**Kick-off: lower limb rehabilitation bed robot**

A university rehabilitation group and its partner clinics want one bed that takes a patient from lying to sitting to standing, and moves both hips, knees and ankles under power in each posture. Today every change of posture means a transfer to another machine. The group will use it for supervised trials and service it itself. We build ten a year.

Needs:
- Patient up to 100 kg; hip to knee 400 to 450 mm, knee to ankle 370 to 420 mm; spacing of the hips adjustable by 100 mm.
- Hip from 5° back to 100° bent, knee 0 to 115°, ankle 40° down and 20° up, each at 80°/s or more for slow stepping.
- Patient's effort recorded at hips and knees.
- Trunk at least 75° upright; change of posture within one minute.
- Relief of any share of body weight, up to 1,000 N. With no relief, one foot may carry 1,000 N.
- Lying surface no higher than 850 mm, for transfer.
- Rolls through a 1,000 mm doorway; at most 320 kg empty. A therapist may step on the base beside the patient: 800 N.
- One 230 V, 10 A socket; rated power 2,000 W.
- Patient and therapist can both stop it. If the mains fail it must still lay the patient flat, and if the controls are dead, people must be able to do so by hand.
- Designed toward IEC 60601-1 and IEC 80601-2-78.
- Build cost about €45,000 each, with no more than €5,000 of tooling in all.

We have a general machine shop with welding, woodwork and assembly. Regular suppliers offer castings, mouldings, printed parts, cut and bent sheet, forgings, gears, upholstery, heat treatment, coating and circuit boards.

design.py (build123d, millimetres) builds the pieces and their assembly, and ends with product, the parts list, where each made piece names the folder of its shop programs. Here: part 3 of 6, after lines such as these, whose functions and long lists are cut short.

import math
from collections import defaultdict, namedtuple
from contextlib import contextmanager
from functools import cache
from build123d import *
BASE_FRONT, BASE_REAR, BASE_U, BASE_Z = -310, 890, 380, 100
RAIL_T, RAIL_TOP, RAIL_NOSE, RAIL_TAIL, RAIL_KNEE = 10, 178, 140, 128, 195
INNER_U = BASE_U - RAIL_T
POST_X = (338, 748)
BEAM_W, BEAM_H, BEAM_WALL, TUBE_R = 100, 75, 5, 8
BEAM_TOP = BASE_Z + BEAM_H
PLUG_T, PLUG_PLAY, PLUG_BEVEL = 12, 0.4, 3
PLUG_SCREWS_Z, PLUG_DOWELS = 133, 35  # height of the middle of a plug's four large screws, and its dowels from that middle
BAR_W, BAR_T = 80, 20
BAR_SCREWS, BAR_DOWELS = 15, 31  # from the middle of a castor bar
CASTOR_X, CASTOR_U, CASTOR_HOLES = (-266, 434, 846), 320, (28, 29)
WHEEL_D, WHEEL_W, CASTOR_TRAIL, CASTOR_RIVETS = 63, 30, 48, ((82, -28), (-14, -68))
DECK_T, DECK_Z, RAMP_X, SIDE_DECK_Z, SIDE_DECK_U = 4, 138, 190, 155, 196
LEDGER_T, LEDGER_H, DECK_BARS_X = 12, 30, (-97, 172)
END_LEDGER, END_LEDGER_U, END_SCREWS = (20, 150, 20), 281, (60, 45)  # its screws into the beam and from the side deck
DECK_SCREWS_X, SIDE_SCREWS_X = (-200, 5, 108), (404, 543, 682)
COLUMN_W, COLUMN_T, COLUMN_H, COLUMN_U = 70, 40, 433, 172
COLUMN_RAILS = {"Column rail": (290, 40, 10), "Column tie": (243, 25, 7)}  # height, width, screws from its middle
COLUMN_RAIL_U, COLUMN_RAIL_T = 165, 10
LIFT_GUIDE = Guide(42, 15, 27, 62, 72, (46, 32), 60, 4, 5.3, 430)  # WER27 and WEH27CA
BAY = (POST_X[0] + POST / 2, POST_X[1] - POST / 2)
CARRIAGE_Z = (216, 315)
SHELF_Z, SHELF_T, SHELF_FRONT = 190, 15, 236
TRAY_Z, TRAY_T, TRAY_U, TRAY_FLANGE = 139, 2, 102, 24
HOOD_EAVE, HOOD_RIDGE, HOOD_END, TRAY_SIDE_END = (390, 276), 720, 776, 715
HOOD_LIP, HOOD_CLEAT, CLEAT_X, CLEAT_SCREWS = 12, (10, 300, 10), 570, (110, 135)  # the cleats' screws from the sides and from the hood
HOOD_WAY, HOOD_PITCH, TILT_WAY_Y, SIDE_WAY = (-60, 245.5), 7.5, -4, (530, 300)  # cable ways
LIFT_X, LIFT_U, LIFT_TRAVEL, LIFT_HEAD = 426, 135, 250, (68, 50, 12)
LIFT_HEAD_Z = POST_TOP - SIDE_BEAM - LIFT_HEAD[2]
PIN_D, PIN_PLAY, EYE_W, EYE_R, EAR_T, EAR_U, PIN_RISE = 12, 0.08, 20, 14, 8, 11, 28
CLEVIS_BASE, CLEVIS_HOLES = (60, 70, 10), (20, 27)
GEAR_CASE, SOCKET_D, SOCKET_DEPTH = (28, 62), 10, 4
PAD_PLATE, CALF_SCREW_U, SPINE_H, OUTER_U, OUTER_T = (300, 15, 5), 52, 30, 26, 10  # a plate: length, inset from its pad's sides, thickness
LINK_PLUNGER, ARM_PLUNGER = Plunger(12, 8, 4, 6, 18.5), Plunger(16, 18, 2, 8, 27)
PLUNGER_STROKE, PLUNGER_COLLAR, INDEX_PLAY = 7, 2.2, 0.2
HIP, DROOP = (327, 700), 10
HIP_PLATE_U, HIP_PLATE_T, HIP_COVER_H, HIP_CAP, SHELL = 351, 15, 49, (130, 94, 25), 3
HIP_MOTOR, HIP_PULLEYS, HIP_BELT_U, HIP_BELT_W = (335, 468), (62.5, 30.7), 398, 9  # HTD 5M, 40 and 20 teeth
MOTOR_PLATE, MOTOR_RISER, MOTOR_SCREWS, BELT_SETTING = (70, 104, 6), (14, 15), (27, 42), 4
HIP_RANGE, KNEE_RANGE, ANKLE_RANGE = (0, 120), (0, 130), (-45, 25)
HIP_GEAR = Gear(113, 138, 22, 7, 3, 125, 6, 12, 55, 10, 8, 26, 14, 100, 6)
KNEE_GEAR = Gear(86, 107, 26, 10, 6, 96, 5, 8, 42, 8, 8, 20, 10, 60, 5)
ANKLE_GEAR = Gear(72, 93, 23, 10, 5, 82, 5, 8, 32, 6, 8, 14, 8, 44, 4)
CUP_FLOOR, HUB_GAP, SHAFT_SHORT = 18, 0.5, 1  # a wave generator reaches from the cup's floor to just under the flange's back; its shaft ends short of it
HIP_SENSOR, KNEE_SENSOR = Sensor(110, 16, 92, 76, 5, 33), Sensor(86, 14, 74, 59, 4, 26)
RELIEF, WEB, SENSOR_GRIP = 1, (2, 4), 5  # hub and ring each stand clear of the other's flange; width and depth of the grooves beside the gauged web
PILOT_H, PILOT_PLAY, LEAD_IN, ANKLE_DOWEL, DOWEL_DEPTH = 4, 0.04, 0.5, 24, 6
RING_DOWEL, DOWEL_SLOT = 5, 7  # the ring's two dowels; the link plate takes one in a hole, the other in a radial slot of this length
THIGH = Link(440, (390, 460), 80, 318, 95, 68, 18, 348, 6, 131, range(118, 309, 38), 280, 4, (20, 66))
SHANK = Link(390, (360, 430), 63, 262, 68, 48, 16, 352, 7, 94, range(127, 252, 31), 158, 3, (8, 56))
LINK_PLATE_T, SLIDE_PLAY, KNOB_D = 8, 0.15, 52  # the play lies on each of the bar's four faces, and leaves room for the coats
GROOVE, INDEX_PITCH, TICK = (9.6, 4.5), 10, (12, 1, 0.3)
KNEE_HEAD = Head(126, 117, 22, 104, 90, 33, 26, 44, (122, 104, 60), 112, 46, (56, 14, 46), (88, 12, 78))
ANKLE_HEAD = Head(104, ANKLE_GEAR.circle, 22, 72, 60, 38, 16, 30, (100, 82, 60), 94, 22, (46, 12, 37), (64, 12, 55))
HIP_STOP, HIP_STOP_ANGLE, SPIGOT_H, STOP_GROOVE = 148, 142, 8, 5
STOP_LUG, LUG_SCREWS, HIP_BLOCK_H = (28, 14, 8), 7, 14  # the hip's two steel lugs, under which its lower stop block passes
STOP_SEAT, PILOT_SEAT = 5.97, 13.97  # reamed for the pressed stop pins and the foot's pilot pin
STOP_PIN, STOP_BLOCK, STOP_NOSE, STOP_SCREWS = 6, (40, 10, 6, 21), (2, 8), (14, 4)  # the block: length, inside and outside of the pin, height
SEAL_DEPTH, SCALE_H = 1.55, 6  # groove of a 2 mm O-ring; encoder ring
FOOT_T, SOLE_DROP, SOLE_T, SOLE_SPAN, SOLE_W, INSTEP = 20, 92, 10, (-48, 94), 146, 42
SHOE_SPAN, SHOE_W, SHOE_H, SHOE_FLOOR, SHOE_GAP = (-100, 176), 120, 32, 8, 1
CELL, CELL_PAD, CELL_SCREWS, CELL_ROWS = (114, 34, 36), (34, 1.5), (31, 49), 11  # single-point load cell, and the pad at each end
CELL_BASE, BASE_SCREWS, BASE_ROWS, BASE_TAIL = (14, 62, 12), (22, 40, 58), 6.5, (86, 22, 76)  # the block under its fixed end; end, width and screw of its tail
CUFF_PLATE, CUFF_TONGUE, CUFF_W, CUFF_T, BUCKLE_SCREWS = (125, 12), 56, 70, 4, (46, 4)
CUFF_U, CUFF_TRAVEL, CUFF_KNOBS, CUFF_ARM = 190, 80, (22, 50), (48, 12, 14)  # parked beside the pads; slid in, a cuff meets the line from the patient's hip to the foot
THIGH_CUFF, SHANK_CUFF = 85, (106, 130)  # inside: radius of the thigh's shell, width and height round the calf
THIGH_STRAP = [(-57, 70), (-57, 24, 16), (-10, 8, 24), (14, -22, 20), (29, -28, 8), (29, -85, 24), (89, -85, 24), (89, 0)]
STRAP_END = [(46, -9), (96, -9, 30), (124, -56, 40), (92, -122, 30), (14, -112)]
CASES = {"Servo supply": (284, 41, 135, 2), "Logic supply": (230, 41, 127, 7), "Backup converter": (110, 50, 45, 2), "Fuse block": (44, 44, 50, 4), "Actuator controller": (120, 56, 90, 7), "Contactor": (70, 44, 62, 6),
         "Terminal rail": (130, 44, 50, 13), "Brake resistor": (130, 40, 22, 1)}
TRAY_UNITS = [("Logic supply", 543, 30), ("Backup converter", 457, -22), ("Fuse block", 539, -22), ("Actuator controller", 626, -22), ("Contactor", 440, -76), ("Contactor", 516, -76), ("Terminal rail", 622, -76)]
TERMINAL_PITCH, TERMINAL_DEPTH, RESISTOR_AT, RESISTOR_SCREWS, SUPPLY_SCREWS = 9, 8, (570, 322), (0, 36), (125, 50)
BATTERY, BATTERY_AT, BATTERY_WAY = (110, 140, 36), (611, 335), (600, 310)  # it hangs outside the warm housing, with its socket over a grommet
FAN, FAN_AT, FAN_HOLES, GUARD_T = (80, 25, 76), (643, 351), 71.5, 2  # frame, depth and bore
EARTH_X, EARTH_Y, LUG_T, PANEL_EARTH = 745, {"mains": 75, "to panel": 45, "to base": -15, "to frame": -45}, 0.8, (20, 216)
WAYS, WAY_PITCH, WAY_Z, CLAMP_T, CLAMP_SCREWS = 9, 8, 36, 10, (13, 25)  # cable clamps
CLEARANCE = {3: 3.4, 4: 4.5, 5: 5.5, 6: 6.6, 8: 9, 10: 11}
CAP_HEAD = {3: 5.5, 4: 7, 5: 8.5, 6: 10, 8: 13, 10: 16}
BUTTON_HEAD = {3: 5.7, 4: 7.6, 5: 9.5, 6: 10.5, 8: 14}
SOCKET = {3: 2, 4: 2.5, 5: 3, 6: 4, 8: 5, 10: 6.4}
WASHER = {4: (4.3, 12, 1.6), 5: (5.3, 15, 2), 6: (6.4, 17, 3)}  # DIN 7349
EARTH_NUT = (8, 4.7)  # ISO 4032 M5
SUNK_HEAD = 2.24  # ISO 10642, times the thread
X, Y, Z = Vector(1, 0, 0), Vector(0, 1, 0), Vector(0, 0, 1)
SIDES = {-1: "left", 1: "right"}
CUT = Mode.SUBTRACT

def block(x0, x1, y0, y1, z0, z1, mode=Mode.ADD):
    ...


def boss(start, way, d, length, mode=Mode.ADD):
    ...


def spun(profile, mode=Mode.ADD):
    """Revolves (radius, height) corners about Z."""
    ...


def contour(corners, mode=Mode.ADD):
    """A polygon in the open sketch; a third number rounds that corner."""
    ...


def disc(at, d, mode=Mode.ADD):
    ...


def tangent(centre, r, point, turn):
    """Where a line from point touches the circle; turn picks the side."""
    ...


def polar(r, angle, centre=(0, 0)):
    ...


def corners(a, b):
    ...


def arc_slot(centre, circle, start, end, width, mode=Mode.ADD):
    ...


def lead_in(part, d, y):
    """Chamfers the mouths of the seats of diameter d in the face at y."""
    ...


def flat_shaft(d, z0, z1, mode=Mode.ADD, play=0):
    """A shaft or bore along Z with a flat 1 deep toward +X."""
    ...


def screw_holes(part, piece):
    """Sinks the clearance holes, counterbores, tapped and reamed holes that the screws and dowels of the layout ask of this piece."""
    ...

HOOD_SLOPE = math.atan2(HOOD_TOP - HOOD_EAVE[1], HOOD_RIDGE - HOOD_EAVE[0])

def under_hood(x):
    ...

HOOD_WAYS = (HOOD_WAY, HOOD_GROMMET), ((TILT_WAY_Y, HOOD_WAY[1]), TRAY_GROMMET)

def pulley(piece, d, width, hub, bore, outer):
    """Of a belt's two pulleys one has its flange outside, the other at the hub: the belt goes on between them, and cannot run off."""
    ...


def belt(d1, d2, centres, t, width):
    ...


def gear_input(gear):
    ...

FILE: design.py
def make_ankle_wave_generator():
    return gear_input(ANKLE_GEAR)


def o_ring(bore):
    with BuildPart() as part:
        Torus(bore / 2 + 1, 1)
    return part.part


def make_hip_seal():
    return o_ring(HIP_GEAR.ring)


def make_knee_seal():
    return o_ring(KNEE_GEAR.ring)


def make_ankle_seal():
    return o_ring(ANKLE_GEAR.ring)


def encoder_ring(gear):
    r = gear.pilot / 2
    with BuildPart() as part:
        spun([(r - 1, 0), (r - 0.1, 0), (r - 0.1, SCALE_H - 0.5), (r - 1, SCALE_H - 0.5)])
    return part.part


def make_hip_scale():
    return encoder_ring(HIP_GEAR)


def make_knee_scale():
    return encoder_ring(KNEE_GEAR)


def make_ankle_scale():
    return encoder_ring(ANKLE_GEAR)


def torque_sensor(piece, size, gear):
    """Only the outer ring touches the link, and only the hub the reducer. The hub's spigot goes in with sealant, and closes the reducer's bore."""
    r, t, hub, rim, spigot = size.d / 2, size.t, size.hub / 2, size.hub / 2 + WEB[0], (gear.centre - PILOT_PLAY) / 2
    with BuildPart() as part:
        spun([(0, RELIEF), (hub, RELIEF), (hub, WEB[1]), (rim, WEB[1]), (rim, 0), (r - 0.5, 0), (r, 0.5), (r, t - RELIEF), (rim, t - RELIEF), (rim, t - WEB[1]), (hub, t - WEB[1]), (hub, t),
              (spigot, t), (spigot, t + PILOT_H - LEAD_IN), (spigot - LEAD_IN, t + PILOT_H), (0, t + PILOT_H)])
        return screw_holes(part, piece)


def make_hip_torque_sensor():
    return torque_sensor("Hip torque sensor", HIP_SENSOR, HIP_GEAR)


def make_knee_torque_sensor():
    return torque_sensor("Knee torque sensor", KNEE_SENSOR, KNEE_GEAR)


def make_output_encoder():
    with BuildPart() as part:
        block(0, 11, -11, 11, 0, 6)
        return screw_holes(part, "Output encoder")


INPUT_BEARING, INPUT_SEATS = (15, 28, 7), (3, 10)  # 6902
INPUT_SHOULDER = INPUT_SEATS[1] + INPUT_BEARING[2]
INPUT_H = INPUT_SHOULDER + 2
INPUT_COLLAR = -HIP_GEAR.boss - HUB_GAP  # where the wave generator bears
CIRCLIP = (29.4, 1.2, 1.3)  # DIN 472, 28: groove, thickness, width of the groove


def make_input_housing():
    r, seat = HIP_GEAR.flange / 2, (INPUT_BEARING[1] - 0.012) / 2  # N7
    pilot, foot = HIP_GEAR.ring / 2 + 4 + PILOT_PLAY / 4, -HIP_GEAR.boss  # H7, on the reducer's boss
    with BuildPart() as part:
        spun([(seat + 0.5, 0), (pilot, 0), (pilot, foot + LEAD_IN), (pilot + LEAD_IN, foot), (r, foot), (r, 7.5), (r - 0.5, 8), (20, 8), (20, INPUT_H), (seat - 1.5, INPUT_H), (seat - 1.5, INPUT_SHOULDER), (seat, INPUT_SHOULDER), (seat, 0.5)])
        boss((0, 0, INPUT_SEATS[0]), -Z, CIRCLIP[0], CIRCLIP[2], CUT)
        return screw_holes(part, "Input housing")


def make_circlip():
    with BuildPart() as part:
        with BuildSketch():
            Circle(CIRCLIP[0] / 2)
            Circle(CIRCLIP[0] / 2 - 2.9, mode=CUT)
            contour([(0, 0), polar(20, -12), polar(20, 12)], CUT)
        extrude(amount=CIRCLIP[1])
    return part.part


def make_input_shaft():
    r, end = HIP_GEAR.bore / 2, HIP_BELT_U + HIP_BELT_W + 2 - (HIP_PLATE_U + HIP_PLATE_T + HIP_GEAR.t + HIP_GEAR.boss)
    seat, tip = (INPUT_BEARING[0] + 0.012) / 2, CUP_FLOOR + SHAFT_SHORT - HIP_GEAR.neck - HIP_GEAR.t - HIP_GEAR.boss  # m5
    with BuildPart() as part:
        spun([(0, tip), (r - 0.5, tip), (r, tip + 0.5), (r, INPUT_COLLAR), (8.75, INPUT_COLLAR), (8.75, INPUT_SEATS[0]), (seat, INPUT_SEATS[0]), (seat, INPUT_SHOULDER - 0.5), (r, INPUT_SHOULDER), (r, end - 0.5), (r - 0.5, end), (0, end)])
        for z0, z1 in ((tip, INPUT_COLLAR), (INPUT_SHOULDER, end)):
            block(r - 1, r + 1, -r, r, z0, z1, CUT)
        return screw_holes(part, "Input shaft")


def make_bearing_inner():
    with BuildPart() as part:
        spun([(7.5, 0), (9.55, 0), (9.55, 7), (7.5, 7)])
    return part.part


def make_bearing_outer():
    with BuildPart() as part:
        spun([(9.6, 0), (13.7, 0), (14, 0.3), (14, 6.7), (13.7, 7), (9.6, 7)])
    return part.part


def make_hip_pulley():
    return pulley("Hip pulley", HIP_PULLEYS[0], HIP_BELT_W, (17.5, 5), HIP_GEAR.bore, False)


def make_motor_pulley():
    return pulley("Motor pulley", HIP_PULLEYS[1], HIP_BELT_W, (22, 3), HIP_GEAR.bore, True)


def make_hip_belt():
    return belt(*HIP_PULLEYS, math.dist(HIP, HIP_MOTOR), 2, HIP_BELT_W - 0.4)


HIP_SOCKET = (-42, 0, -120)


def make_hip_motor():  # 60 mm servo flange: pilot 50, four holes on 70, shaft 14
    with BuildPart() as part:
        with BuildSketch():
            RectangleRounded(60, 60, 5)
        extrude(amount=-140)
        boss((0, 0, 0), Z, 49.96, 3)
        boss(HIP_SOCKET, X, 16, 14)  # keyed M15 socket
        spun([(0, -100), (15.03, -100), (15.03, -20), (7.03, -20), (7.03, 3), (0, 3)], CUT)
        return screw_holes(part, "Hip motor")


def make_hip_rotor():
    with BuildPart() as part:
        spun([(0, -99.97), (15, -99.97), (15, -20.03), (7, -20.03), (7, 8), (0, 8)])
        flat_shaft(HIP_GEAR.bore, 8, 29)
    return part.part


def make_motor_plate():
    with BuildPart() as part:
        with BuildSketch(Plane.XZ):
            RectangleRounded(*MOTOR_PLATE[:2], 4)
            Circle(25.15, mode=CUT)
            with Locations(*corners(*MOTOR_SCREWS)):
                SlotCenterToCenter(BELT_SETTING, CLEARANCE[5], rotation=90, mode=CUT)  # to tension the belt
        extrude(amount=MOTOR_PLATE[2] / 2, both=True)
        return screw_holes(part, "Motor plate")


def make_motor_riser():
    with BuildPart() as part:
        block(-MOTOR_PLATE[0] / 2, MOTOR_PLATE[0] / 2, -MOTOR_RISER[1] / 2, MOTOR_RISER[1] / 2, -MOTOR_RISER[0] / 2, MOTOR_RISER[0] / 2)
        return screw_holes(part, "Motor riser")


# ======================================================================== Links: x runs down the limb, y outward

def link_plate(piece, link, sensor, stop, angle):
    w, blend = link.width / 2, link.hub + 25
    with BuildPart() as part:
        with BuildSketch(Plane.XZ):
            contour([tangent((0, 0), link.hub, (blend, -w), -1), (blend, -w, 40), (link.sleeve, -w, 2), (link.sleeve, w, 2), (blend, w, 40), tangent((0, 0), link.hub, (blend, w), 1)])
            Circle(link.hub)
            for s in SIDES:
                disc(polar(stop / 2, s * angle), STOP_SEAT, CUT)
            with Locations((sensor.circle / 2, 0)):
                SlotOverall(DOWEL_SLOT, RING_DOWEL, mode=CUT)  # its flanks carry torque, its length takes up the dowels' pitch
        extrude(amount=LINK_PLATE_T)
        return screw_holes(part, piece)


KNEE_STOP_ANGLE, ANKLE_STOP_ANGLE = sum(KNEE_RANGE) / 2, -sum(ANKLE_RANGE) / 2


def make_thigh_plate():
    return link_plate("Thigh plate", THIGH, HIP_SENSOR, HIP_STOP, HIP_STOP_ANGLE)


def make_shank_plate():
    return link_plate("Shank plate", SHANK, KNEE_SENSOR, KNEE_HEAD.stop, KNEE_STOP_ANGLE)


def link_channel(piece, link):
    with BuildPart() as part:
        block(0, link.sleeve, -link.bar_t - link.floor, 0, -link.width / 2, link.width / 2)
        block(0, link.sleeve, -link.bar_t, 0, -link.bar_w / 2 - SLIDE_PLAY, link.bar_w / 2 + SLIDE_PLAY, CUT)
        return screw_holes(part, piece)


def make_thigh_channel():
    return link_channel("Thigh channel", THIGH)


def make_shank_channel():
    return link_channel("Shank channel", SHANK)


def link_lengths(link):
    return range(link.limits[0], link.limits[1] + 1, INDEX_PITCH)


def link_bar(piece, link, head, gear, swing):
    """About the axis of the joint that it carries; its outer face runs SLIDE_PLAY under the link plate."""
    w, r, t, half = link.bar_w / 2, head.disc / 2, link.bar_t - 2 * SLIDE_PLAY, (swing[1] - swing[0]) / 2
    with BuildPart() as part:
        with BuildSketch(Plane.XZ) as outline:
            contour([(-link.bar_l, -w, 4), (0, -w), (0, w), (-link.bar_l, w, 4)])
            Circle(r)
            fillet([v for v in outline.vertices() if abs(abs(v.Y) - w) < 0.01 and -r < v.X < -r / 2], 11)
            Circle(gear.pilot / 2, mode=CUT)
        extrude(amount=t)
        lead_in(part, gear.pilot, 0)
        with BuildSketch(Plane.XZ):
            with Locations((link.knob - sum(link.limits) / 2, 0)):
                SlotCenterToCenter(link.limits[1] - link.limits[0], GROOVE[0])  # its ends stop the bar on the plunger's fixed nose
        extrude(amount=GROOVE[1] - SLIDE_PLAY, mode=CUT)
        for length in link_lengths(link):
            boss((link.knob - length, 0, 0), -Y, LINK_PLUNGER.pin + INDEX_PLAY, LINK_PLUNGER.reach - LINK_PLATE_T + 0.5, CUT)
        with BuildSketch(Plane.XZ):
            with Locations(*[(link.sleeve - length, 0) for length in link_lengths(link)]):
                SlotOverall(*TICK[:2], rotation=90)  # the scale is read at the sleeve's end
        extrude(amount=TICK[2], mode=CUT)
        with BuildSketch(Plane.XZ.offset(t)):
            arc_slot((0, 0), head.stop, -half, half, STOP_PIN + 0.4)  # stop
        extrude(amount=-STOP_GROOVE, mode=CUT)
        return screw_holes(part, piece)


def make_thigh_bar():
    return link_bar("Thigh bar", THIGH, KNEE_HEAD, KNEE_GEAR, KNEE_RANGE)


def make_shank_bar():
    return link_bar("Shank bar", SHANK, ANKLE_HEAD, ANKLE_GEAR, ANKLE_RANGE)


def make_dowel(d, length):
    with BuildPart() as part:
        spun([(0, 0), (0.4 * d, 0), (d / 2, 0.1 * d), (d / 2, length - 0.1 * d), (0.4 * d, length), (0, length)])
    return part.part


def stop_block(piece, h):
    length, inside, outside, _ = STOP_BLOCK
    with BuildPart() as part:
        with BuildSketch():
            half = [(-inside, length / 2), (STOP_NOSE[0], length / 2), STOP_NOSE, (outside, STOP_NOSE[1])]
            contour(half + [(x, -y) for x, y in half[::-1]])
            Circle(STOP_SEAT / 2, mode=CUT)
        extrude(amount=h)
        return screw_holes(part, piece)


def make_stop_block():
    return stop_block("Stop block", STOP_BLOCK[3])


def make_hip_stop_block():
    return stop_block("Hip stop block", HIP_BLOCK_H)


def make_hip_stop_pin():
    return make_dowel(STOP_PIN, 30)


def make_knee_stop_pin():
    return make_dowel(STOP_PIN, 35)


def make_ankle_stop_pin():
    return make_dowel(STOP_PIN, 32)


def motor_adapter(piece, head, gear):
    """Where it shares the reducer's screws, it bears on the reducer's flange, and its skirt ends just short of the bar."""
    r, floor, top, bore, shared = head.disc / 2, gear.t + gear.boss, head.height + SPIGOT_H, gear.flange / 2 + 0.05, head.circle == gear.circle
    skirt, seat = (0.3, [(gear.ring / 2 + 4.5, floor), (gear.ring / 2 + 4.5, gear.t), (bore, gear.t)]) if shared else (0, [(bore, floor)])
    with BuildPart() as part:
        spun([(bore + LEAD_IN, skirt), (r, skirt), (r, head.height - 0.5), (r - 0.5, head.height), (head.spigot / 2, head.height), (head.spigot / 2, top - 0.5), (head.spigot / 2 - 0.5, top), (head.motor / 2 + 1, top),
              (head.motor / 2 + 1, head.height), (head.pilot / 2, head.height), (head.pilot / 2, floor), *seat, (bore, skirt + LEAD_IN)])
        seal = gear.ring / 2 + 1
        spun([(seal - 1.5, head.height - SEAL_DEPTH), (seal + 1.5, head.height - SEAL_DEPTH), (seal + 1.5, head.height), (seal - 1.5, head.height)], CUT)
        return screw_holes(part, piece)


def make_knee_adapter():
    return motor_adapter("Knee adapter", KNEE_HEAD, KNEE_GEAR)


def make_ankle_adapter():
    return motor_adapter("Ankle adapter", ANKLE_HEAD, ANKLE_GEAR)


def flat_motor(piece, head, gear):
    r, front, rear = head.motor / 2, gear.bore / 2 + 2.03, gear.bore / 2 + 0.03
    with BuildPart() as part:
        spun([(front, -3), (head.pilot / 2 - 0.02, -3), (head.pilot / 2 - 0.02, 0), (r, 0), (r, head.motor_l), (rear, head.motor_l), (rear, head.motor_l - 10), (r - 8, head.motor_l - 10), (r - 8, 12), (front, 12)])
        return screw_holes(part, piece)


def flat_rotor(piece, head, gear):
    r, shaft, shoulder = head.motor / 2 - 8.5, gear.bore / 2, gear.t - HUB_GAP - head.height
    with BuildPart() as part:
        spun([(0, shoulder), (shaft + 2, shoulder), (shaft + 2, 12.03), (r, 12.03), (r, head.motor_l - 10.03), (shaft, head.motor_l - 10.03), (shaft, head.motor_l), (0, head.motor_l)])
        flat_shaft(gear.bore, CUP_FLOOR + SHAFT_SHORT - gear.neck - head.height, shoulder)
        flat_shaft(8, head.motor_l, head.motor_l + head.brake[1] + 2)
        return screw_holes(part, piece)


def make_knee_stator():
    return flat_motor("Knee stator", KNEE_HEAD, KNEE_GEAR)


def make_knee_rotor():
    return flat_rotor("Knee rotor", KNEE_HEAD, KNEE_GEAR)


def make_ankle_stator():
    return flat_motor("Ankle stator", ANKLE_HEAD, ANKLE_GEAR)


def make_ankle_rotor():
    return flat_rotor("Ankle rotor", ANKLE_HEAD, ANKLE_GEAR)


def brake_case(piece, head):
    r, h = head.brake[0] / 2, head.brake[1]
    with BuildPart() as part:
        spun([(6, 0), (r, 0), (r, h), (6, h), (6, 5), (r - 9.5, 5), (r - 9.5, 2), (6, 2)])
        return screw_holes(part, piece)


def brake_disc(head):
    with BuildPart() as part:
        boss((0, 0, 2.05), Z, head.brake[0] - 20, 2.9)
        flat_shaft(8, 0, 6, CUT, 0.01)
    return part.part


def make_knee_brake():
    return brake_case("Knee brake", KNEE_HEAD)


def make_ankle_brake():
    return brake_case("Ankle brake", ANKLE_HEAD)


def make_brake_disc():
    return brake_disc(KNEE_HEAD)


def make_ankle_brake_disc():
    return brake_disc(ANKLE_HEAD)


def ring_drive(piece, head):
    """It lies round the brake, with a row of keyed sockets toward the cap's cable way."""
    r, h = head.drive[0] / 2, head.drive[1]
    with BuildPart() as part:
        with BuildSketch():
            Circle(r)
            contour([(-r - 2, -head.way / 2), (0, -head.way / 2), (0, head.way / 2), (-r - 2, head.way / 2)])
            Circle(head.brake[0] / 2 + 0.5, mode=CUT)
        extrude(amount=h)
        block(-r - 2, SOCKET_DEPTH - r - 2, 2 - head.way / 2, head.way / 2 - 2, 2, h - 2, CUT)
        return screw_holes(part, piece)


def make_knee_drive():
    return ring_drive("Knee drive", KNEE_HEAD)


def make_ankle_drive():
    return ring_drive("Ankle drive", ANKLE_HEAD)


def make_motor_encoder():
    with BuildPart() as part:
        spun([(5, 0), (17, 0), (17, 6), (0, 6), (0, 3), (5, 3)])
        return screw_holes(part, "Motor encoder")


def joint_cap(piece, head):
    (root, top, h), bore = head.cap, head.spigot / 2 + 0.2
    with BuildPart() as part:
        spun([(bore, 0), (root / 2, 0), (root / 2 - 1, SPIGOT_H + 2), (top / 2 + 3, h, 7), (0, h), (0, h - 2.5), (top / 2 + 0.5, h - 2.5, 4.5), (root / 2 - 4, SPIGOT_H + 6), (bore, SPIGOT_H + 2)])
        with BuildSketch(Plane.YZ.offset(-root / 4)):  # cable way
            with Locations((0, head.motor_l + head.drive[1] / 2)):
                RectangleRounded(head.way, head.drive[1] - 2, 3)
        extrude(amount=-root / 2, mode=CUT)
        return screw_holes(part, piece)


def make_knee_cap():
    return joint_cap("Knee cap", KNEE_HEAD)


def make_ankle_cap():
    return joint_cap("Ankle cap", ANKLE_HEAD)


# ======================================================================== Foot and cuffs: x runs down the limb, z toward the toes

def foot_plate(piece):
    """Left and right differ in the side of their counterbores."""
    r, (heel, toe) = ANKLE_HEAD.disc / 2, SOLE_SPAN
    with BuildPart() as part:
        with BuildSketch(Plane.XZ):
            contour([(0, -r), (SOLE_DROP, heel), (SOLE_DROP, toe), (INSTEP, toe, 15), tangent((0, 0), r, (INSTEP, toe), 1)])
            Circle(r)
            disc(polar(ANKLE_HEAD.stop / 2, ANKLE_STOP_ANGLE), STOP_SEAT, CUT)
            disc((0, 0), PILOT_SEAT, CUT)
        extrude(amount=FOOT_T / 2, both=True)
        return screw_holes(part, piece)


def make_foot_plate():
    return foot_plate("Foot plate")


def make_mirrored_foot_plate():
    return foot_plate("Mirrored foot plate")


def make_pilot_pin():
    return make_dowel(ANKLE_GEAR.centre, FOOT_T + PILOT_H)


def make_sole_plate():
    with BuildPart() as part:
        with BuildSketch(Plane.YZ):
            RectangleRounded(SOLE_W, SOLE_SPAN[1] - SOLE_SPAN[0], 4)
        extrude(amount=SOLE_T)
        return screw_holes(part, "Sole plate")


def shoe_outline(inset, mode=Mode.ADD):
    (heel, toe), w = SHOE_SPAN, SHOE_W / 2 - inset
    contour([(-w, heel + inset, w - 6), (w, heel + inset, w - 6), (w, toe - inset, w - 12), (-w, toe - inset, w - 12)], mode)


def make_foot_shell():
    with BuildPart() as part:
        with BuildSketch():
            shoe_outline(0)
        extrude(amount=SHOE_H + 14)
        chamfer(part.faces().sort_by(Axis.Z)[0].edges(), 4)
        with BuildSketch(Plane.XY.offset(SHOE_FLOOR)):
            shoe_outline(4)
        extrude(amount=2 * SHOE_H, mode=CUT)
        with BuildSketch(Plane.YZ):  # the rim falls from heel to toe
            contour([(SHOE_SPAN[0] - 1, SHOE_H + 14), (-50, SHOE_H + 14), (-20, SHOE_H, 30), (140, SHOE_H, 15), (152, 16, 10), (SHOE_SPAN[1] + 1, 14), (SHOE_SPAN[1] + 1, 60), (SHOE_SPAN[0] - 1, 60)])
            with Locations((118, 19)), GridLocations(0, 9, 1, 2):
                SlotOverall(30, 4)  # strap slots
            with Locations((-62, 26)), GridLocations(0, 12, 1, 2):
                Circle(2.5)
        extrude(amount=SHOE_W, both=True, mode=CUT)
        return screw_holes(part, "Foot shell")

def make_foot_binding():
    w = SHOE_W / 2 - 4.5
    with BuildPart() as part:
        with BuildSketch():
            shoe_outline(4.5)
        extrude(amount=8)
        for inset, mode in ((0, Mode.ADD), (8, CUT)):  # heel cup and padded collar round the lower leg
            sections = []
            for z, back, half in ((8, SHOE_SPAN[0] + 4.5, w), (70, -72, 52), (145, -56, 45)):
                with BuildSketch(Plane.XY.offset(z), mode=Mode.PRIVATE) as section:
                    with Locations((0, (back + 36) / 2)):
                        RectangleRounded(2 * (half - inset), 36 - back - 2 * inset, half - 6 - inset)
                sections.append(Pos(0, 0, z) * section.sketch_local)
            loft(sections, ruled=True, mode=mode)
        block(-w, w, -10, 40, 8, 118, CUT)
        for y, h, band in ((10, 112, 46), (62, 88, 40), (118, 62, 34)):  # instep and toe straps
            with BuildSketch(Plane.XZ.offset(-y)):
                contour([(-w, 3), (-w, h, 36), (w, h, 36), (w, 3), (w - 6, 3), (w - 6, h - 7, 30), (6 - w, h - 7, 30), (6 - w, 3)])
            extrude(amount=-band if y < 100 else -band / 2)
        return screw_holes(part, "Foot binding")


def make_load_cell():
    """A double bending beam: its end at -x stands on the link, its end at +x carries the cuff's plate."""
    length, w, h = CELL
    with BuildPart() as part:
        with BuildSketch(Plane.XZ):
            half = [(-length / 2, 0), (CELL_PAD[0] - length / 2, 0), (CELL_PAD[0] - length / 2, CELL_PAD[1]), (length / 2, CELL_PAD[1])]
            contour(half + [(-x, h - z) for x, z in half])
            for s in SIDES:
                disc((s * 10, h / 2), 24, CUT)
        extrude(amount=w / 2, both=True)
        return screw_holes(part, "Load cell")


def make_cell_base():
    """Its tail is narrowed to pass the link plate's hub."""
    (near, far, t), (end, w, _) = CELL_BASE, BASE_TAIL
    with BuildPart() as part:
        with BuildSketch():
            side = [(-near, CELL[1] / 2, 2), (6 - far, CELL[1] / 2, 4), (-far - 4, w / 2, 4), (-end, w / 2, 2)]
            contour(side + [(x, -y, r) for x, y, r in side[::-1]])
        extrude(amount=t)
        return screw_holes(part, "Cell base")


THIGH_U = HIP_PLATE_U + HIP_PLATE_T - HIP_GEAR.neck - HIP_SENSOR[1]
KNEE_U = THIGH_U - LINK_PLATE_T - SLIDE_PLAY
SHANK_U = KNEE_U - KNEE_GEAR.neck - KNEE_SENSOR[1]
ANKLE_U = SHANK_U - LINK_PLATE_T - SLIDE_PLAY
FOOT_U = ANKLE_U - ANKLE_GEAR.neck
SHOE_U = FOOT_U - FOOT_T - SHOE_GAP - SHOE_W / 2


def cell_inset(link):
    """From the link's outer face to the middle of its load cell."""
    return LINK_PLATE_T + (link.bar_t + link.floor) / 2


def cuff_rise(link):
    """From the limb's axis to the top of the cuff plate."""
    return link.width / 2 + CELL_BASE[2] + CELL[2] + CUFF_PLATE[1]


def cuff_plate(piece, link, u):
    out, half = cell_inset(link), CUFF_PLATE[0] / 2
    end = CUFF_U + CUFF_KNOBS[0] - 9 - (u - out)
    with BuildPart() as part:
        with BuildSketch():
            side = [(half, out + 2 * BUCKLE_SCREWS[1] + 3, 3), (half, -CELL[1] / 2 - 8, 20), (CUFF_TONGUE / 2, end, 6)]
            contour(side + [(-x, y, r) for x, y, r in side[::-1]])
        extrude(amount=CUFF_PLATE[1] / 2, both=True)
        return screw_holes(part, piece)


def make_thigh_cuff_plate():
    return cuff_plate("Thigh cuff plate", THIGH, THIGH_U)


def make_shank_cuff_plate():
    return cuff_plate("Shank cuff plate", SHANK, SHANK_U)


def make_cuff_arm():
    w, t, nose = CUFF_ARM
    first, last = CUFF_KNOBS[0], CUFF_KNOBS[1] + CUFF_TRAVEL
    with BuildPart() as part:
        with BuildSketch():
            contour([(-w / 2, -nose, 4), (w / 2, -nose, 4), (w / 2, last + nose, 8), (-w / 2, last + nose, 8)])
            with Locations((0, (first + last) / 2)):
                SlotCenterToCenter(last - first, CLEARANCE[6], rotation=90, mode=CUT)
        extrude(amount=t)
        return screw_holes(part, "Cuff arm")


CUFF_STUD = CUFF_ARM[1] + CUFF_PLATE[1] + 1


def make_cuff_knob():
    with BuildPart() as part:
        spun([(0, -CUFF_STUD), (3, -CUFF_STUD), (3, 0), (8, 0), (8, 3), (5, 5), (5, 9), (0, 9)])
        with BuildSketch(Plane.XZ):
            contour([(-5, 4), (5, 4), (13, 8, 2), (13, 16, 3), (-13, 16, 3), (-13, 8, 2)])
        extrude(amount=2, both=True)
    return part.part


def cuff_backing(link, inside):
    """The tapped block between a cuff, whose middle lies on the limb's axis, and its arm."""
    contour([(-12, inside + 1), (12, inside + 1), (12, cuff_rise(link)), (-12, cuff_rise(link))])


def make_thigh_cuff():
    """A stiff shell over the thigh, closed by a strap."""
    r = THIGH_CUFF + CUFF_T
    with BuildSketch() as outline:
        Circle(r)
        with Locations((0, -r / 2)):
            Rectangle(2 * r, r)
        contour([*THIGH_STRAP, (r, r), (THIGH_STRAP[0][0], r)], Mode.INTERSECT)
    inside = offset(outline.sketch, -CUFF_T)
    with BuildPart() as part:
        with BuildSketch(Plane.YZ):
            add(outline.sketch)
            add(inside, mode=CUT)
            cuff_backing(THIGH, THIGH_CUFF)
        extrude(amount=CUFF_W / 2, both=True)
        return screw_holes(part, "Thigh cuff")


def make_shank_cuff():
    w, h = SHANK_CUFF
    with BuildPart() as part:
        with BuildSketch(Plane.YZ):
            SlotOverall(h + 2 * CUFF_T, w + 2 * CUFF_T, rotation=90)
            SlotOverall(h, w, rotation=90, mode=CUT)
            cuff_backing(SHANK, h / 2)
        extrude(amount=CUFF_W / 2, both=True)
        return screw_holes(part, "Shank cuff")


def make_cuff_strap():
    with BuildPart() as part:
        with BuildSketch(Plane.XZ):
            contour([(-56, 0), (-56, -40, 30), (-26, -98, 25), (26, -98, 25), (56, -40, 30), (56, 0), (36, 0), (36, -36, 20), (14, -80, 12), (-14, -80, 12), (-36, -36, 20), (-36, 0)])
        extrude(amount=-4)
        for s in SIDES:
            block(s * 36, s * 56, -2, 8, -9, 0)  # buckles
        return screw_holes(part, "Cuff strap")


def make_strap_end():
    """The loose end of the calf's strap."""
    with BuildPart() as part:
        with BuildSketch(Plane.XZ):
            contour([*STRAP_END, (14, -94), (82, -102, 14), (103, -56, 20), (85, -27, 12), (46, -27)])
        extrude(amount=1, both=True)
    return part.part


# ======================================================================== Screws

def make_earth_nut():
    with BuildPart() as part:
        with BuildSketch():
            RegularPolygon(EARTH_NUT[0] / 2, 6, major_radius=False)
            Circle(2.5, mode=CUT)
        extrude(amount=EARTH_NUT[1])
    return part.part


def make_washer(d):
    bore, outside, t = WASHER[d]
    with BuildPart() as part:
        spun([(bore / 2, 0), (outside / 2, 0), (outside / 2, t), (bore / 2, t)])
    return part.part


def make_screw(kind, d, length):
    r, socket = d / 2, SOCKET[d] + {"Cap": SOCKET[d] / 4, "Set": -SOCKET[d] / 4}.get(kind, 0)
    shank = [(0, -length), (r - 0.1 * d, -length), (r, 0.1 * d - length)]
    with BuildPart() as part:
        if kind == "Cap":
            head, top = CAP_HEAD[d] / 2, d
            spun(shank + [(r, 0), (head, 0), (head, 0.9 * d), (head - 0.1 * d, d), (0, d)])
        elif kind == "Button":
            head, top = BUTTON_HEAD[d] / 2, 0.55 * d
            spun(shank + [(r, 0), (head, 0), (head, 0.15 * top), (0.8 * head, 0.62 * top), (0.48 * head, top), (0, top)])
        elif kind == "Sunk":
            head, top = SUNK_HEAD * r, 0
            spun(shank + [(r, r - head), (head, 0), (0, 0)])
        else:
            top = 0
            spun(shank + [(r, 0), (0, 0)])
        with BuildSketch(Plane.XY.offset(top)):
            RegularPolygon(socket / 2, 6, major_radius=False)
        extrude(amount=-0.4 * d, mode=CUT)
    return part.part


# ======================================================================== Layout, in the order of assembly

Hole = namedtuple("Hole", "kind d at way depth room")
CLEAR_OFF = 900  # how far a piece comes, unless a step says otherwise
PLACES, WHERE, BODY, HOLES, SCREWS, DOWELS, JOINS, STEPS = defaultdict(list), {}, {}, defaultdict(dict), {}, {}, [], [[]]


def at(xz, y=0):
    return Vector(xz[0], y, xz[1])


def facing(origin, z_dir, x_dir=X):
    return Plane(origin, x_dir=x_dir, z_dir=z_dir).location


def sided(s, x, u, z):
    """For a piece that serves both sides: its y points outward."""
    return facing((x, s * u, z), Z * s)


def rounded(vector):
    return [round(v, 4) + 0 for v in vector]


def copy(piece, place, body):
    PLACES[piece].append(place)
    name = f"{piece}-{len(PLACES[piece])}"
    WHERE[name], BODY[name] = place, body
    return name


def step(copies, way, **how):
    """way: the side from which they come, or a list of moves from their place outward."""
    moves = {"path": [rounded(move) for move in way]} if isinstance(way, list) else {"from": rounded(way), "travel": CLEAR_OFF} if way else {}
    STEPS[-1].append({"put": list(copies), **moves, **how})
    return copies


def put(piece, place, body, way, **how):
    return step([copy(piece, place, body)], way, **how)[0]


def unit(way, *parts, **how):
    return step([copy(*part) for part in parts], way, **how)


@contextmanager
def group(name, way):
    STEPS.append([])
    yield
    steps = STEPS.pop()
    STEPS[-1].append({"group": name, "steps": steps})
    step(["@" + name], way)


def join(kind, first, *others):
    JOINS.extend([first, other, kind] for other in others)


def hole(name, kind, d, point, way, depth, room=0):
    back = WHERE[name].inverse()
    start = (back * Pos(point)).position
    along = (back * Pos(point + way)).position - start
    HOLES[name.rpartition("-")[0]].setdefault((kind, d, *(round(v, 2) + 0 for v in (*start, *along))), Hole(kind, d, start, along, depth, room))


def screw(kind, d, length, point, way, body, bright=False):
    piece = f"{'Bright ' + kind.lower() if bright else kind} screw M{d}x{length}"
    SCREWS[piece] = kind, d, length, bright
    return copy(piece, Plane(point, z_dir=-way).location, body)


def bolt(kind, d, length, points, way, grip, through, into, room=0, bright=False):
    """Screws that point along way, pass through the copies in through over grip, and take hold in the copy into. room: a counterbore above the head."""
    for point in points:
        for name in through:
            hole(name, kind, d, point, way, grip, room)
        hole(into, "Tap", d, point + way * grip, way, length - grip)
    step([screw(kind, d, length, point, way, BODY[into], bright) for point in points], -way, travel=length + room + 10)


def dowels(d, length, points, way, grip, through, into, white=False):
    """Dowels, driven along way until they lie flush at points: through the copies in through (or a slot) over grip, and into the copy into."""
    piece = f"{'White dowel' if white else 'Dowel'} {d}x{length}"
    DOWELS[piece] = d, length, white
    for point in points:
        for name in through:
            hole(name, "Dowel", d, point, way, grip)
        hole(into, "Dowel", d, point + way * grip, way, length - grip)
    join("press", through[0] if through else into, *step([copy(piece, Plane(point, z_dir=way).location, BODY[into]) for point in points], -way, travel=length + 10))


def set_screw(d, length, tip, way, wall, into):
    hole(into, "Tap", d, tip - way * wall, way, wall)
    return step([screw("Set", d, length, tip - way * length, way, BODY[into])], -way, travel=wall + 10)[0]


def pin(xz, y, body, way=-Y, long=False, path=None, clip_way=-X):
    """A headed pin that comes from way, with its clip."""
    half = OUTER_U + OUTER_T if long else EAR_U + EAR_T
    name = put("Long pin" if long else "Short pin", facing(at(xz, y) + way * half, -way), body, path or way)
    join("snap", put("Clip", facing(at(xz, y) - way * (half + 0.45), -way, -clip_way), body, clip_way), name)


def clevis(x, y, z, up, into):
    name = put("Clevis", facing((x, y, z), up), BODY[into], up)
    bolt("Cap", 6, 25, [Vector(x + a, y + b, z) + up * CLEVIS_BASE[2] for a, b in corners(*CLEVIS_HOLES)], -up, CLEVIS_BASE[2], [name], into, bright=True)


def aimed(origin, toward, y):
    way = (at(toward) - at(origin)).normalized()
    return facing(at(origin, y), way, Y.cross(way)), facing(at(toward, y), way, Y.cross(way)), way


def rail(piece, guide, middle, up, along, length, into, rows=(0,)):
    name, across = put(piece, facing(middle, along, up.cross(along)), BODY[into], up), up.cross(along)
    count, grip = int((guide.length - 20) // guide.pitch) + 1, guide.h - guide.sink
    points = [middle + up * grip + across * row + along * guide.pitch * (k - (count - 1) / 2) for k in range(count) for row in rows]
    bolt("Cap", guide.screw, length, points, -up, grip, [name], into, room=guide.h - grip)


def earth(name, point, up, toward, into, length=10):
    """A ring terminal on a serrated washer, under a screw of its own."""
    body, way = BODY[into], [up * 10, toward * 15]
    put("Lock washer", facing(point, up, toward), body, way)
    EARTHS[name] = put("Earth lug", facing(point + up * LUG_T, up, toward), body, way)
    bolt("Button", 5, length, [point + up * 2 * LUG_T], -up, 2 * LUG_T, [], into, bright=True)


def cable_clamp(point, foot, into):
    name, (along, across) = put("Cable clamp", facing(point, Z, foot), BODY[into], Z), CLAMP_SCREWS
    bolt("Cap", 5, 12, [point + foot * along + Y * s * across + Z * 5 for s in SIDES], -Z, 5, [name], into, bright=True)


def cable_clip(name, point, up, toward, into):
    """Its ring lies from its screw at point toward the side given."""
    CLIPS[name] = put("Cable clip", facing(point, up, -toward), BODY[into], up)
    bolt("Button", 4, 6, [point + up * 2], -up, 2, [CLIPS[name]], into, bright=True)


EARTHS, CLIPS = {}, {}
RAMS = {}  # name: the body that carries the case, the body that the rod moves, both pins, and the direction
COLUMNS, LIFT_BLOCKS, POSTS = {}, {}, {}
LIFT_PINS = (LIFT_X, LIFT_HEAD_Z - PIN_RISE), (LIFT_X, BASE_Z + BAR_T + PIN_RISE)


def build_base():
    rails = {1: put("Base rail", Pos(0, BASE_U - RAIL_T / 2, 0), "base", None)}
    beams, plugs, ends = {}, {}, defaultdict(list)  # ends: what each rail's screws go into
    for x in POST_X:
        with group(f"cross beam at {x}", -Y):
            beam = beams[x] = put("Cross beam", Pos(x, 0, BASE_Z + BEAM_H / 2), "base", None)
            for s in SIDES:
                plug = plugs[x, s] = put("Beam plug", facing((x, s * (INNER_U - PLUG_T / 2), BASE_Z + BEAM_H / 2 + PLUG_PLAY / 2), Z, X * s), "base", Y * s)
                join("weld", plug, beam)
                ends[s] += [(6, 25, [(x + a, PLUG_SCREWS_Z + b) for a, b in corners(32, 11)], plug), (4, 20, [(x - 34, 162), (x, 162), (x + 34, 162), (x, 123)], plug)]
            for s in SIDES:
                out = Y * s
                column = COLUMNS[x, s] = put("Column", facing((x, s * COLUMN_U, BEAM_TOP), Z, X * s), "base", Z)
                bolt("Cap", 8, 25, [Vector(x + a, s * (COLUMN_U - COLUMN_T / 2) + b, BEAM_TOP - BEAM_WALL) for a, b in corners(22, 10)], Z, BEAM_WALL, [beam], column, room=BEAM_H)
                rail("Lift rail", LIFT_GUIDE, Vector(x, s * COLUMN_U, BEAM_TOP + 2 + LIFT_GUIDE.length / 2), out, Z, 16, column, (-12, 12))
                for z in CARRIAGE_Z:
                    LIFT_BLOCKS[x, s, z] = put("Lift carriage", facing((x, s * COLUMN_U, z), Z, X * s), "pedestal", Z)
    bars = [put(piece, facing((x, 0, BASE_Z), Z, X * turn), "base", -Y) for piece, x, turn in zip(("Castor bar", "Lift bar", "Castor bar"), CASTOR_X, (1, 1, -1))]
    rails[-1] = put("Base rail", Pos(0, RAIL_T / 2 - BASE_U, 0), "base", -Y)
    ledgers = {s: [put(piece, Pos(0, s * (INNER_U - LEDGER_T / 2), 0), "base", Z) for piece in ("Deck ledger", "Side ledger")] for s in SIDES}
    for x in DECK_BARS_X:
        bar = put("Deck bar", Pos(x, 0, DECK_Z - DECK_T - LEDGER_H), "base", Z)
        for s in SIDES:
            bolt("Button", 5, 30, [Vector(x, s * BASE_U, BASE_Z + BAR_T / 2)], -Y * s, RAIL_T + LEDGER_T, [rails[s], ledgers[s][0]], bar)
    for s in SIDES:
        ends[s] += [(6, 25, [(x + k * BAR_SCREWS, BASE_Z + BAR_T / 2) for k in SIDES], bar) for x, bar in zip(CASTOR_X, bars)]
        ends[s] += [(5, 20, [(x, BASE_Z + BAR_T / 2) for x in DECK_SCREWS_X], ledgers[s][0]), (5, 20, [(x, 137) for x in SIDE_SCREWS_X], ledgers[s][1])]
        for d, length, points, into in ends[s]:
            bolt("Button", d, length, [at(p, s * BASE_U) for p in points], -Y * s, RAIL_T, [rails[s]], into)
        for x, bar in zip(CASTOR_X, bars):
            dowels(8, 20, [Vector(x + k * BAR_DOWELS, s * BASE_U, BASE_Z + BAR_T / 2) for k in SIDES], -Y * s, RAIL_T, [rails[s]], bar, white=True)
        for x in POST_X:
            dowels(8, 20, [Vector(x + k * PLUG_DOWELS, s * BASE_U, PLUG_SCREWS_Z) for k in SIDES], -Y * s, RAIL_T, [rails[s]], plugs[x, s], white=True)
    for k, (x, bar, s) in enumerate([(x, bar, s) for x, bar in zip(CASTOR_X, bars) for s in SIDES], 1):
        top, axle = Pos(x, s * CASTOR_U, BASE_Z), facing((x + CASTOR_TRAIL, s * CASTOR_U, WHEEL_D / 2), Y)
        plate = unit(-Z, ("Castor plate", top, "base"), ("Castor fork", top, f"castor {k}"), ("Castor wheel", axle, f"wheel {k}"), ("Castor tyre", axle, f"wheel {k}"))[0]
        bolt("Cap", 8, 20, [Vector(x + a, s * CASTOR_U + b, BASE_Z - 4) for a, b in corners(*CASTOR_HOLES)], Z, 4, [plate], bar, bright=True)
    for s in SIDES:
        head, foot = LIFT_PINS
        clevis(LIFT_X, s * LIFT_U, BASE_Z + BAR_T, Z, bars[1])
        case, rod, way = aimed(head, foot, s * LIFT_U)
        unit(Z, ("Lift actuator", case, f"{SIDES[s]} lift actuator"), ("Lift rod", rod, f"{SIDES[s]} lift rod"))
        RAMS[f"{SIDES[s]} lift"] = "pedestal", "base", at(head, s * LIFT_U), at(foot, s * LIFT_U), way
        pin(foot, s * LIFT_U, "base", -Y * s, path=[-Y * s * 54, Z * 900], clip_way=X)
        for piece, (z, _, spread) in COLUMN_RAILS.items():
            tie = put(piece, Pos(sum(POST_X) / 2, s * COLUMN_RAIL_U, z), "base", Y * s)
            for x, way in zip(POST_X, (X, -X)):
                bolt("Cap", 5, 80, [Vector(x, s * COLUMN_RAIL_U, z + k * spread) - way * COLUMN_W / 2 for k in SIDES], way, COLUMN_W, [COLUMNS[x, s]], tie, bright=True)
    earth("base", Vector(BAY[1], -LIFT_U, BASE_Z + BEAM_H / 2), -X, Z, beam, 6)
    deck, tail = put("Deck", Pos(), "base", Z), put("Tail cover", Pos(), "base", Z)
    for s in SIDES:
        bolt("Button", 4, 12, [Vector(x, s * (INNER_U - LEDGER_T / 2), DECK_Z) for x in (-150, 140)], -Z, DECK_T, [deck], ledgers[s][0], bright=True)
    for x, sheet, bar, way in ((BASE_FRONT, deck, bars[0], X), (BASE_REAR, tail, bars[2], -X)):
        bolt("Button", 4, 12, [Vector(x, y, BASE_Z + BAR_T / 2) for y in (-240, 0, 240)], way, DECK_T, [sheet], bar, bright=True)
    for s in SIDES:
        (w, _, h), bearers = END_LEDGER, {}
        for x, face, way in zip(POST_X, BAY, (X, -X)):
            middle = Vector(face, s * END_LEDGER_U, SIDE_DECK_Z - DECK_T - h / 2) + way * w / 2
            name = put("End ledger", facing(middle - Z * h / 2, Z, way), "base", Z)
            bolt("Button", 6, 25, [middle + way * w / 2 + Y * k * END_SCREWS[0] for k in SIDES], -way, w, [name], beams[x])
            bearers[name] = middle + Z * (h / 2 + DECK_T)
        sheet = put("Side deck", facing((sum(BAY) / 2, s * SIDE_DECK_U, SIDE_DECK_Z), Z, Y * s), "base", Z)
        for name, top in bearers.items():
            bolt("Button", 4, 12, [top + Y * k * END_SCREWS[1] for k in SIDES], -Z, DECK_T, [sheet], name, bright=True)
        bolt("Button", 4, 10, [Vector(sum(BAY) / 2 + a, s * (INNER_U - LEDGER_T / 2), SIDE_DECK_Z) for a in (-100, 100)], -Z, DECK_T, [sheet], ledgers[s][1], bright=True)


def lugs(origin, up, on):
    for s in SIDES:
        join("weld", put("Lug", facing(origin + Y * s * (EAR_U + EAR_T / 2), up, Y.cross(up)), "pedestal", up), on)


# What hangs outside on the tray's sides, by clinch nuts: side, screws, grip, length of the screws
HUNG = {"Fan": (1, [(FAN_AT[0] + a, FAN_AT[1] + b) for a, b in corners(FAN_HOLES / 2, FAN_HOLES / 2)], FAN[1] + GUARD_T, 35),
        "Brake resistor": (1, [(RESISTOR_AT[0], RESISTOR_AT[1] + b) for b in RESISTOR_SCREWS], CASES["Brake resistor"][2], 30),
        "Battery": (-1, [(BATTERY_AT[0] + k * (BATTERY[0] / 2 + 6), BATTERY_AT[1]) for k in SIDES], 4, 10)}


def build_housing(shelf, tie, tube):
    """Tray, sides, front and rear panel stay in the pedestal and are wired from above. The hood goes on last, screwed from outside, and sheds what is spilt; with the bed upright it comes off for service."""
    body, ledge, walls, cleats, face = "pedestal", SHELF_Z + SHELF_T, {}, {}, TRAY_U + TRAY_T
    rise = at(polar(1, math.degrees(HOOD_SLOPE)))
    up, (w, _, h) = rise.cross(Y), HOOD_CLEAT
    with group("supply tray", Z):
        tray = put("Tray", Pos(), body, None)
        for s, piece in zip(SIDES, ("Tray side", "Fan side")):
            walls[s] = put(piece, Pos(0, s * (TRAY_U + TRAY_T / 2), 0), body, Y * s)
            join("weld", tray, walls[s])  # TIG
        for s, way in ((-1, SIDE_WAY), (1, SIDE_WAY), (-1, BATTERY_WAY)):
            put("Tray grommet", facing(at(way, s * (TRAY_U + TRAY_T / 2)), Y * s), body, Y * s)
        for s, spots, _, _ in HUNG.values():
            join("press", walls[s], *step([copy("Clinch nut", facing(at(spot, s * TRAY_U), -Y * s), body) for spot in spots], -Y * s, travel=20))
        _, depth, height, _ = CASES["Servo supply"]
        supply = put("Servo supply", Pos(sum(BAY) / 2, TRAY_U - depth / 2, TRAY_Z + TRAY_T), body, [-Y * 4, Z * 400])  # its base plate lies on the side, with heat paste
        bolt("Button", 4, 6, [Vector(sum(BAY) / 2 + a, face, TRAY_Z + TRAY_T + height / 2 + b) for a, b in corners(*SUPPLY_SCREWS)], -Y, TRAY_T, [walls[1]], supply, bright=True)
        for piece, x, y in TRAY_UNITS:
            span = CASES[piece][0] / 2 - 12
            bolt("Button", 4, 6, [Vector(x + k * span, y, TRAY_Z) for k in SIDES], Z, TRAY_T, [tray], put(piece, Pos(x, y, TRAY_Z + TRAY_T), body, Z), bright=True)
        for s in SIDES:
            top = at(under_hood(CLEAT_X), s * (TRAY_U - w / 2))
            name = put("Hood cleat", facing(top - up * h, up, Y * s), body, up)
            bolt("Button", 4, 10, [top - up * h / 2 + Y * s * (w / 2 + TRAY_T) + rise * k * CLEAT_SCREWS[0] for k in SIDES], -Y * s, TRAY_T, [walls[s]], name, bright=True)
            cleats[name] = top + up * TRAY_T
    bolt("Button", 5, 12, [Vector(BAY[1] + 10, s * 84, ledge + TRAY_T) for s in SIDES], -Z, TRAY_T, [tray], tie, bright=True)
    for name, y in EARTH_Y.items():
        earth(name, Vector(EARTH_X, y, ledge), Z, -X, tie)
    for piece, place, path in (("Fan", facing(at(FAN_AT, face), Y), [Y * 10, Z * 20, -X * 20, Y * 400]), ("Brake resistor", facing(at(RESISTOR_AT, face), Y, -Z), [Y * 10, Z * 80, Y * 400]),
                               ("Battery", facing(at(BATTERY_AT, -face), -Y), [-Y * 10, Z * 80, -X * 20, -Y * 400])):
        name, (s, spots, t, length) = put(piece, place, body, path), HUNG[piece]
        for spot in spots:
            hole(name, "Button", 4, at(spot, s * (face + t)), -Y * s, t)
        step([screw("Button", 4, length, at(spot, s * (face + t)), -Y * s, body, True) for spot in spots], [Y * s * (length + 2), *path[1:]])
    with group("tray front", [-X * 10, Z * 600]):
        front = put("Tray front", Pos(), body, None)
        for piece, (way, _) in zip(("Hood grommet", "Tray grommet"), HOOD_WAYS):
            put(piece, facing((HOOD_EAVE[0], *way), X, Y), body, -X)
    bolt("Button", 5, 16, [Vector(BAY[0] - 10, s * 94, ledge + 2 * TRAY_T) for s in SIDES], -Z, 2 * TRAY_T, [front, tray], shelf, bright=True)
    build_rear_panel(tie, tube)
    hood = put("Hood", Pos(), body, [-X * 62, Z * 600])
    for name, top in cleats.items():
        bolt("Button", 4, 10, [top + rise * k * CLEAT_SCREWS[1] for k in SIDES], -up, TRAY_T, [hood], name, bright=True)
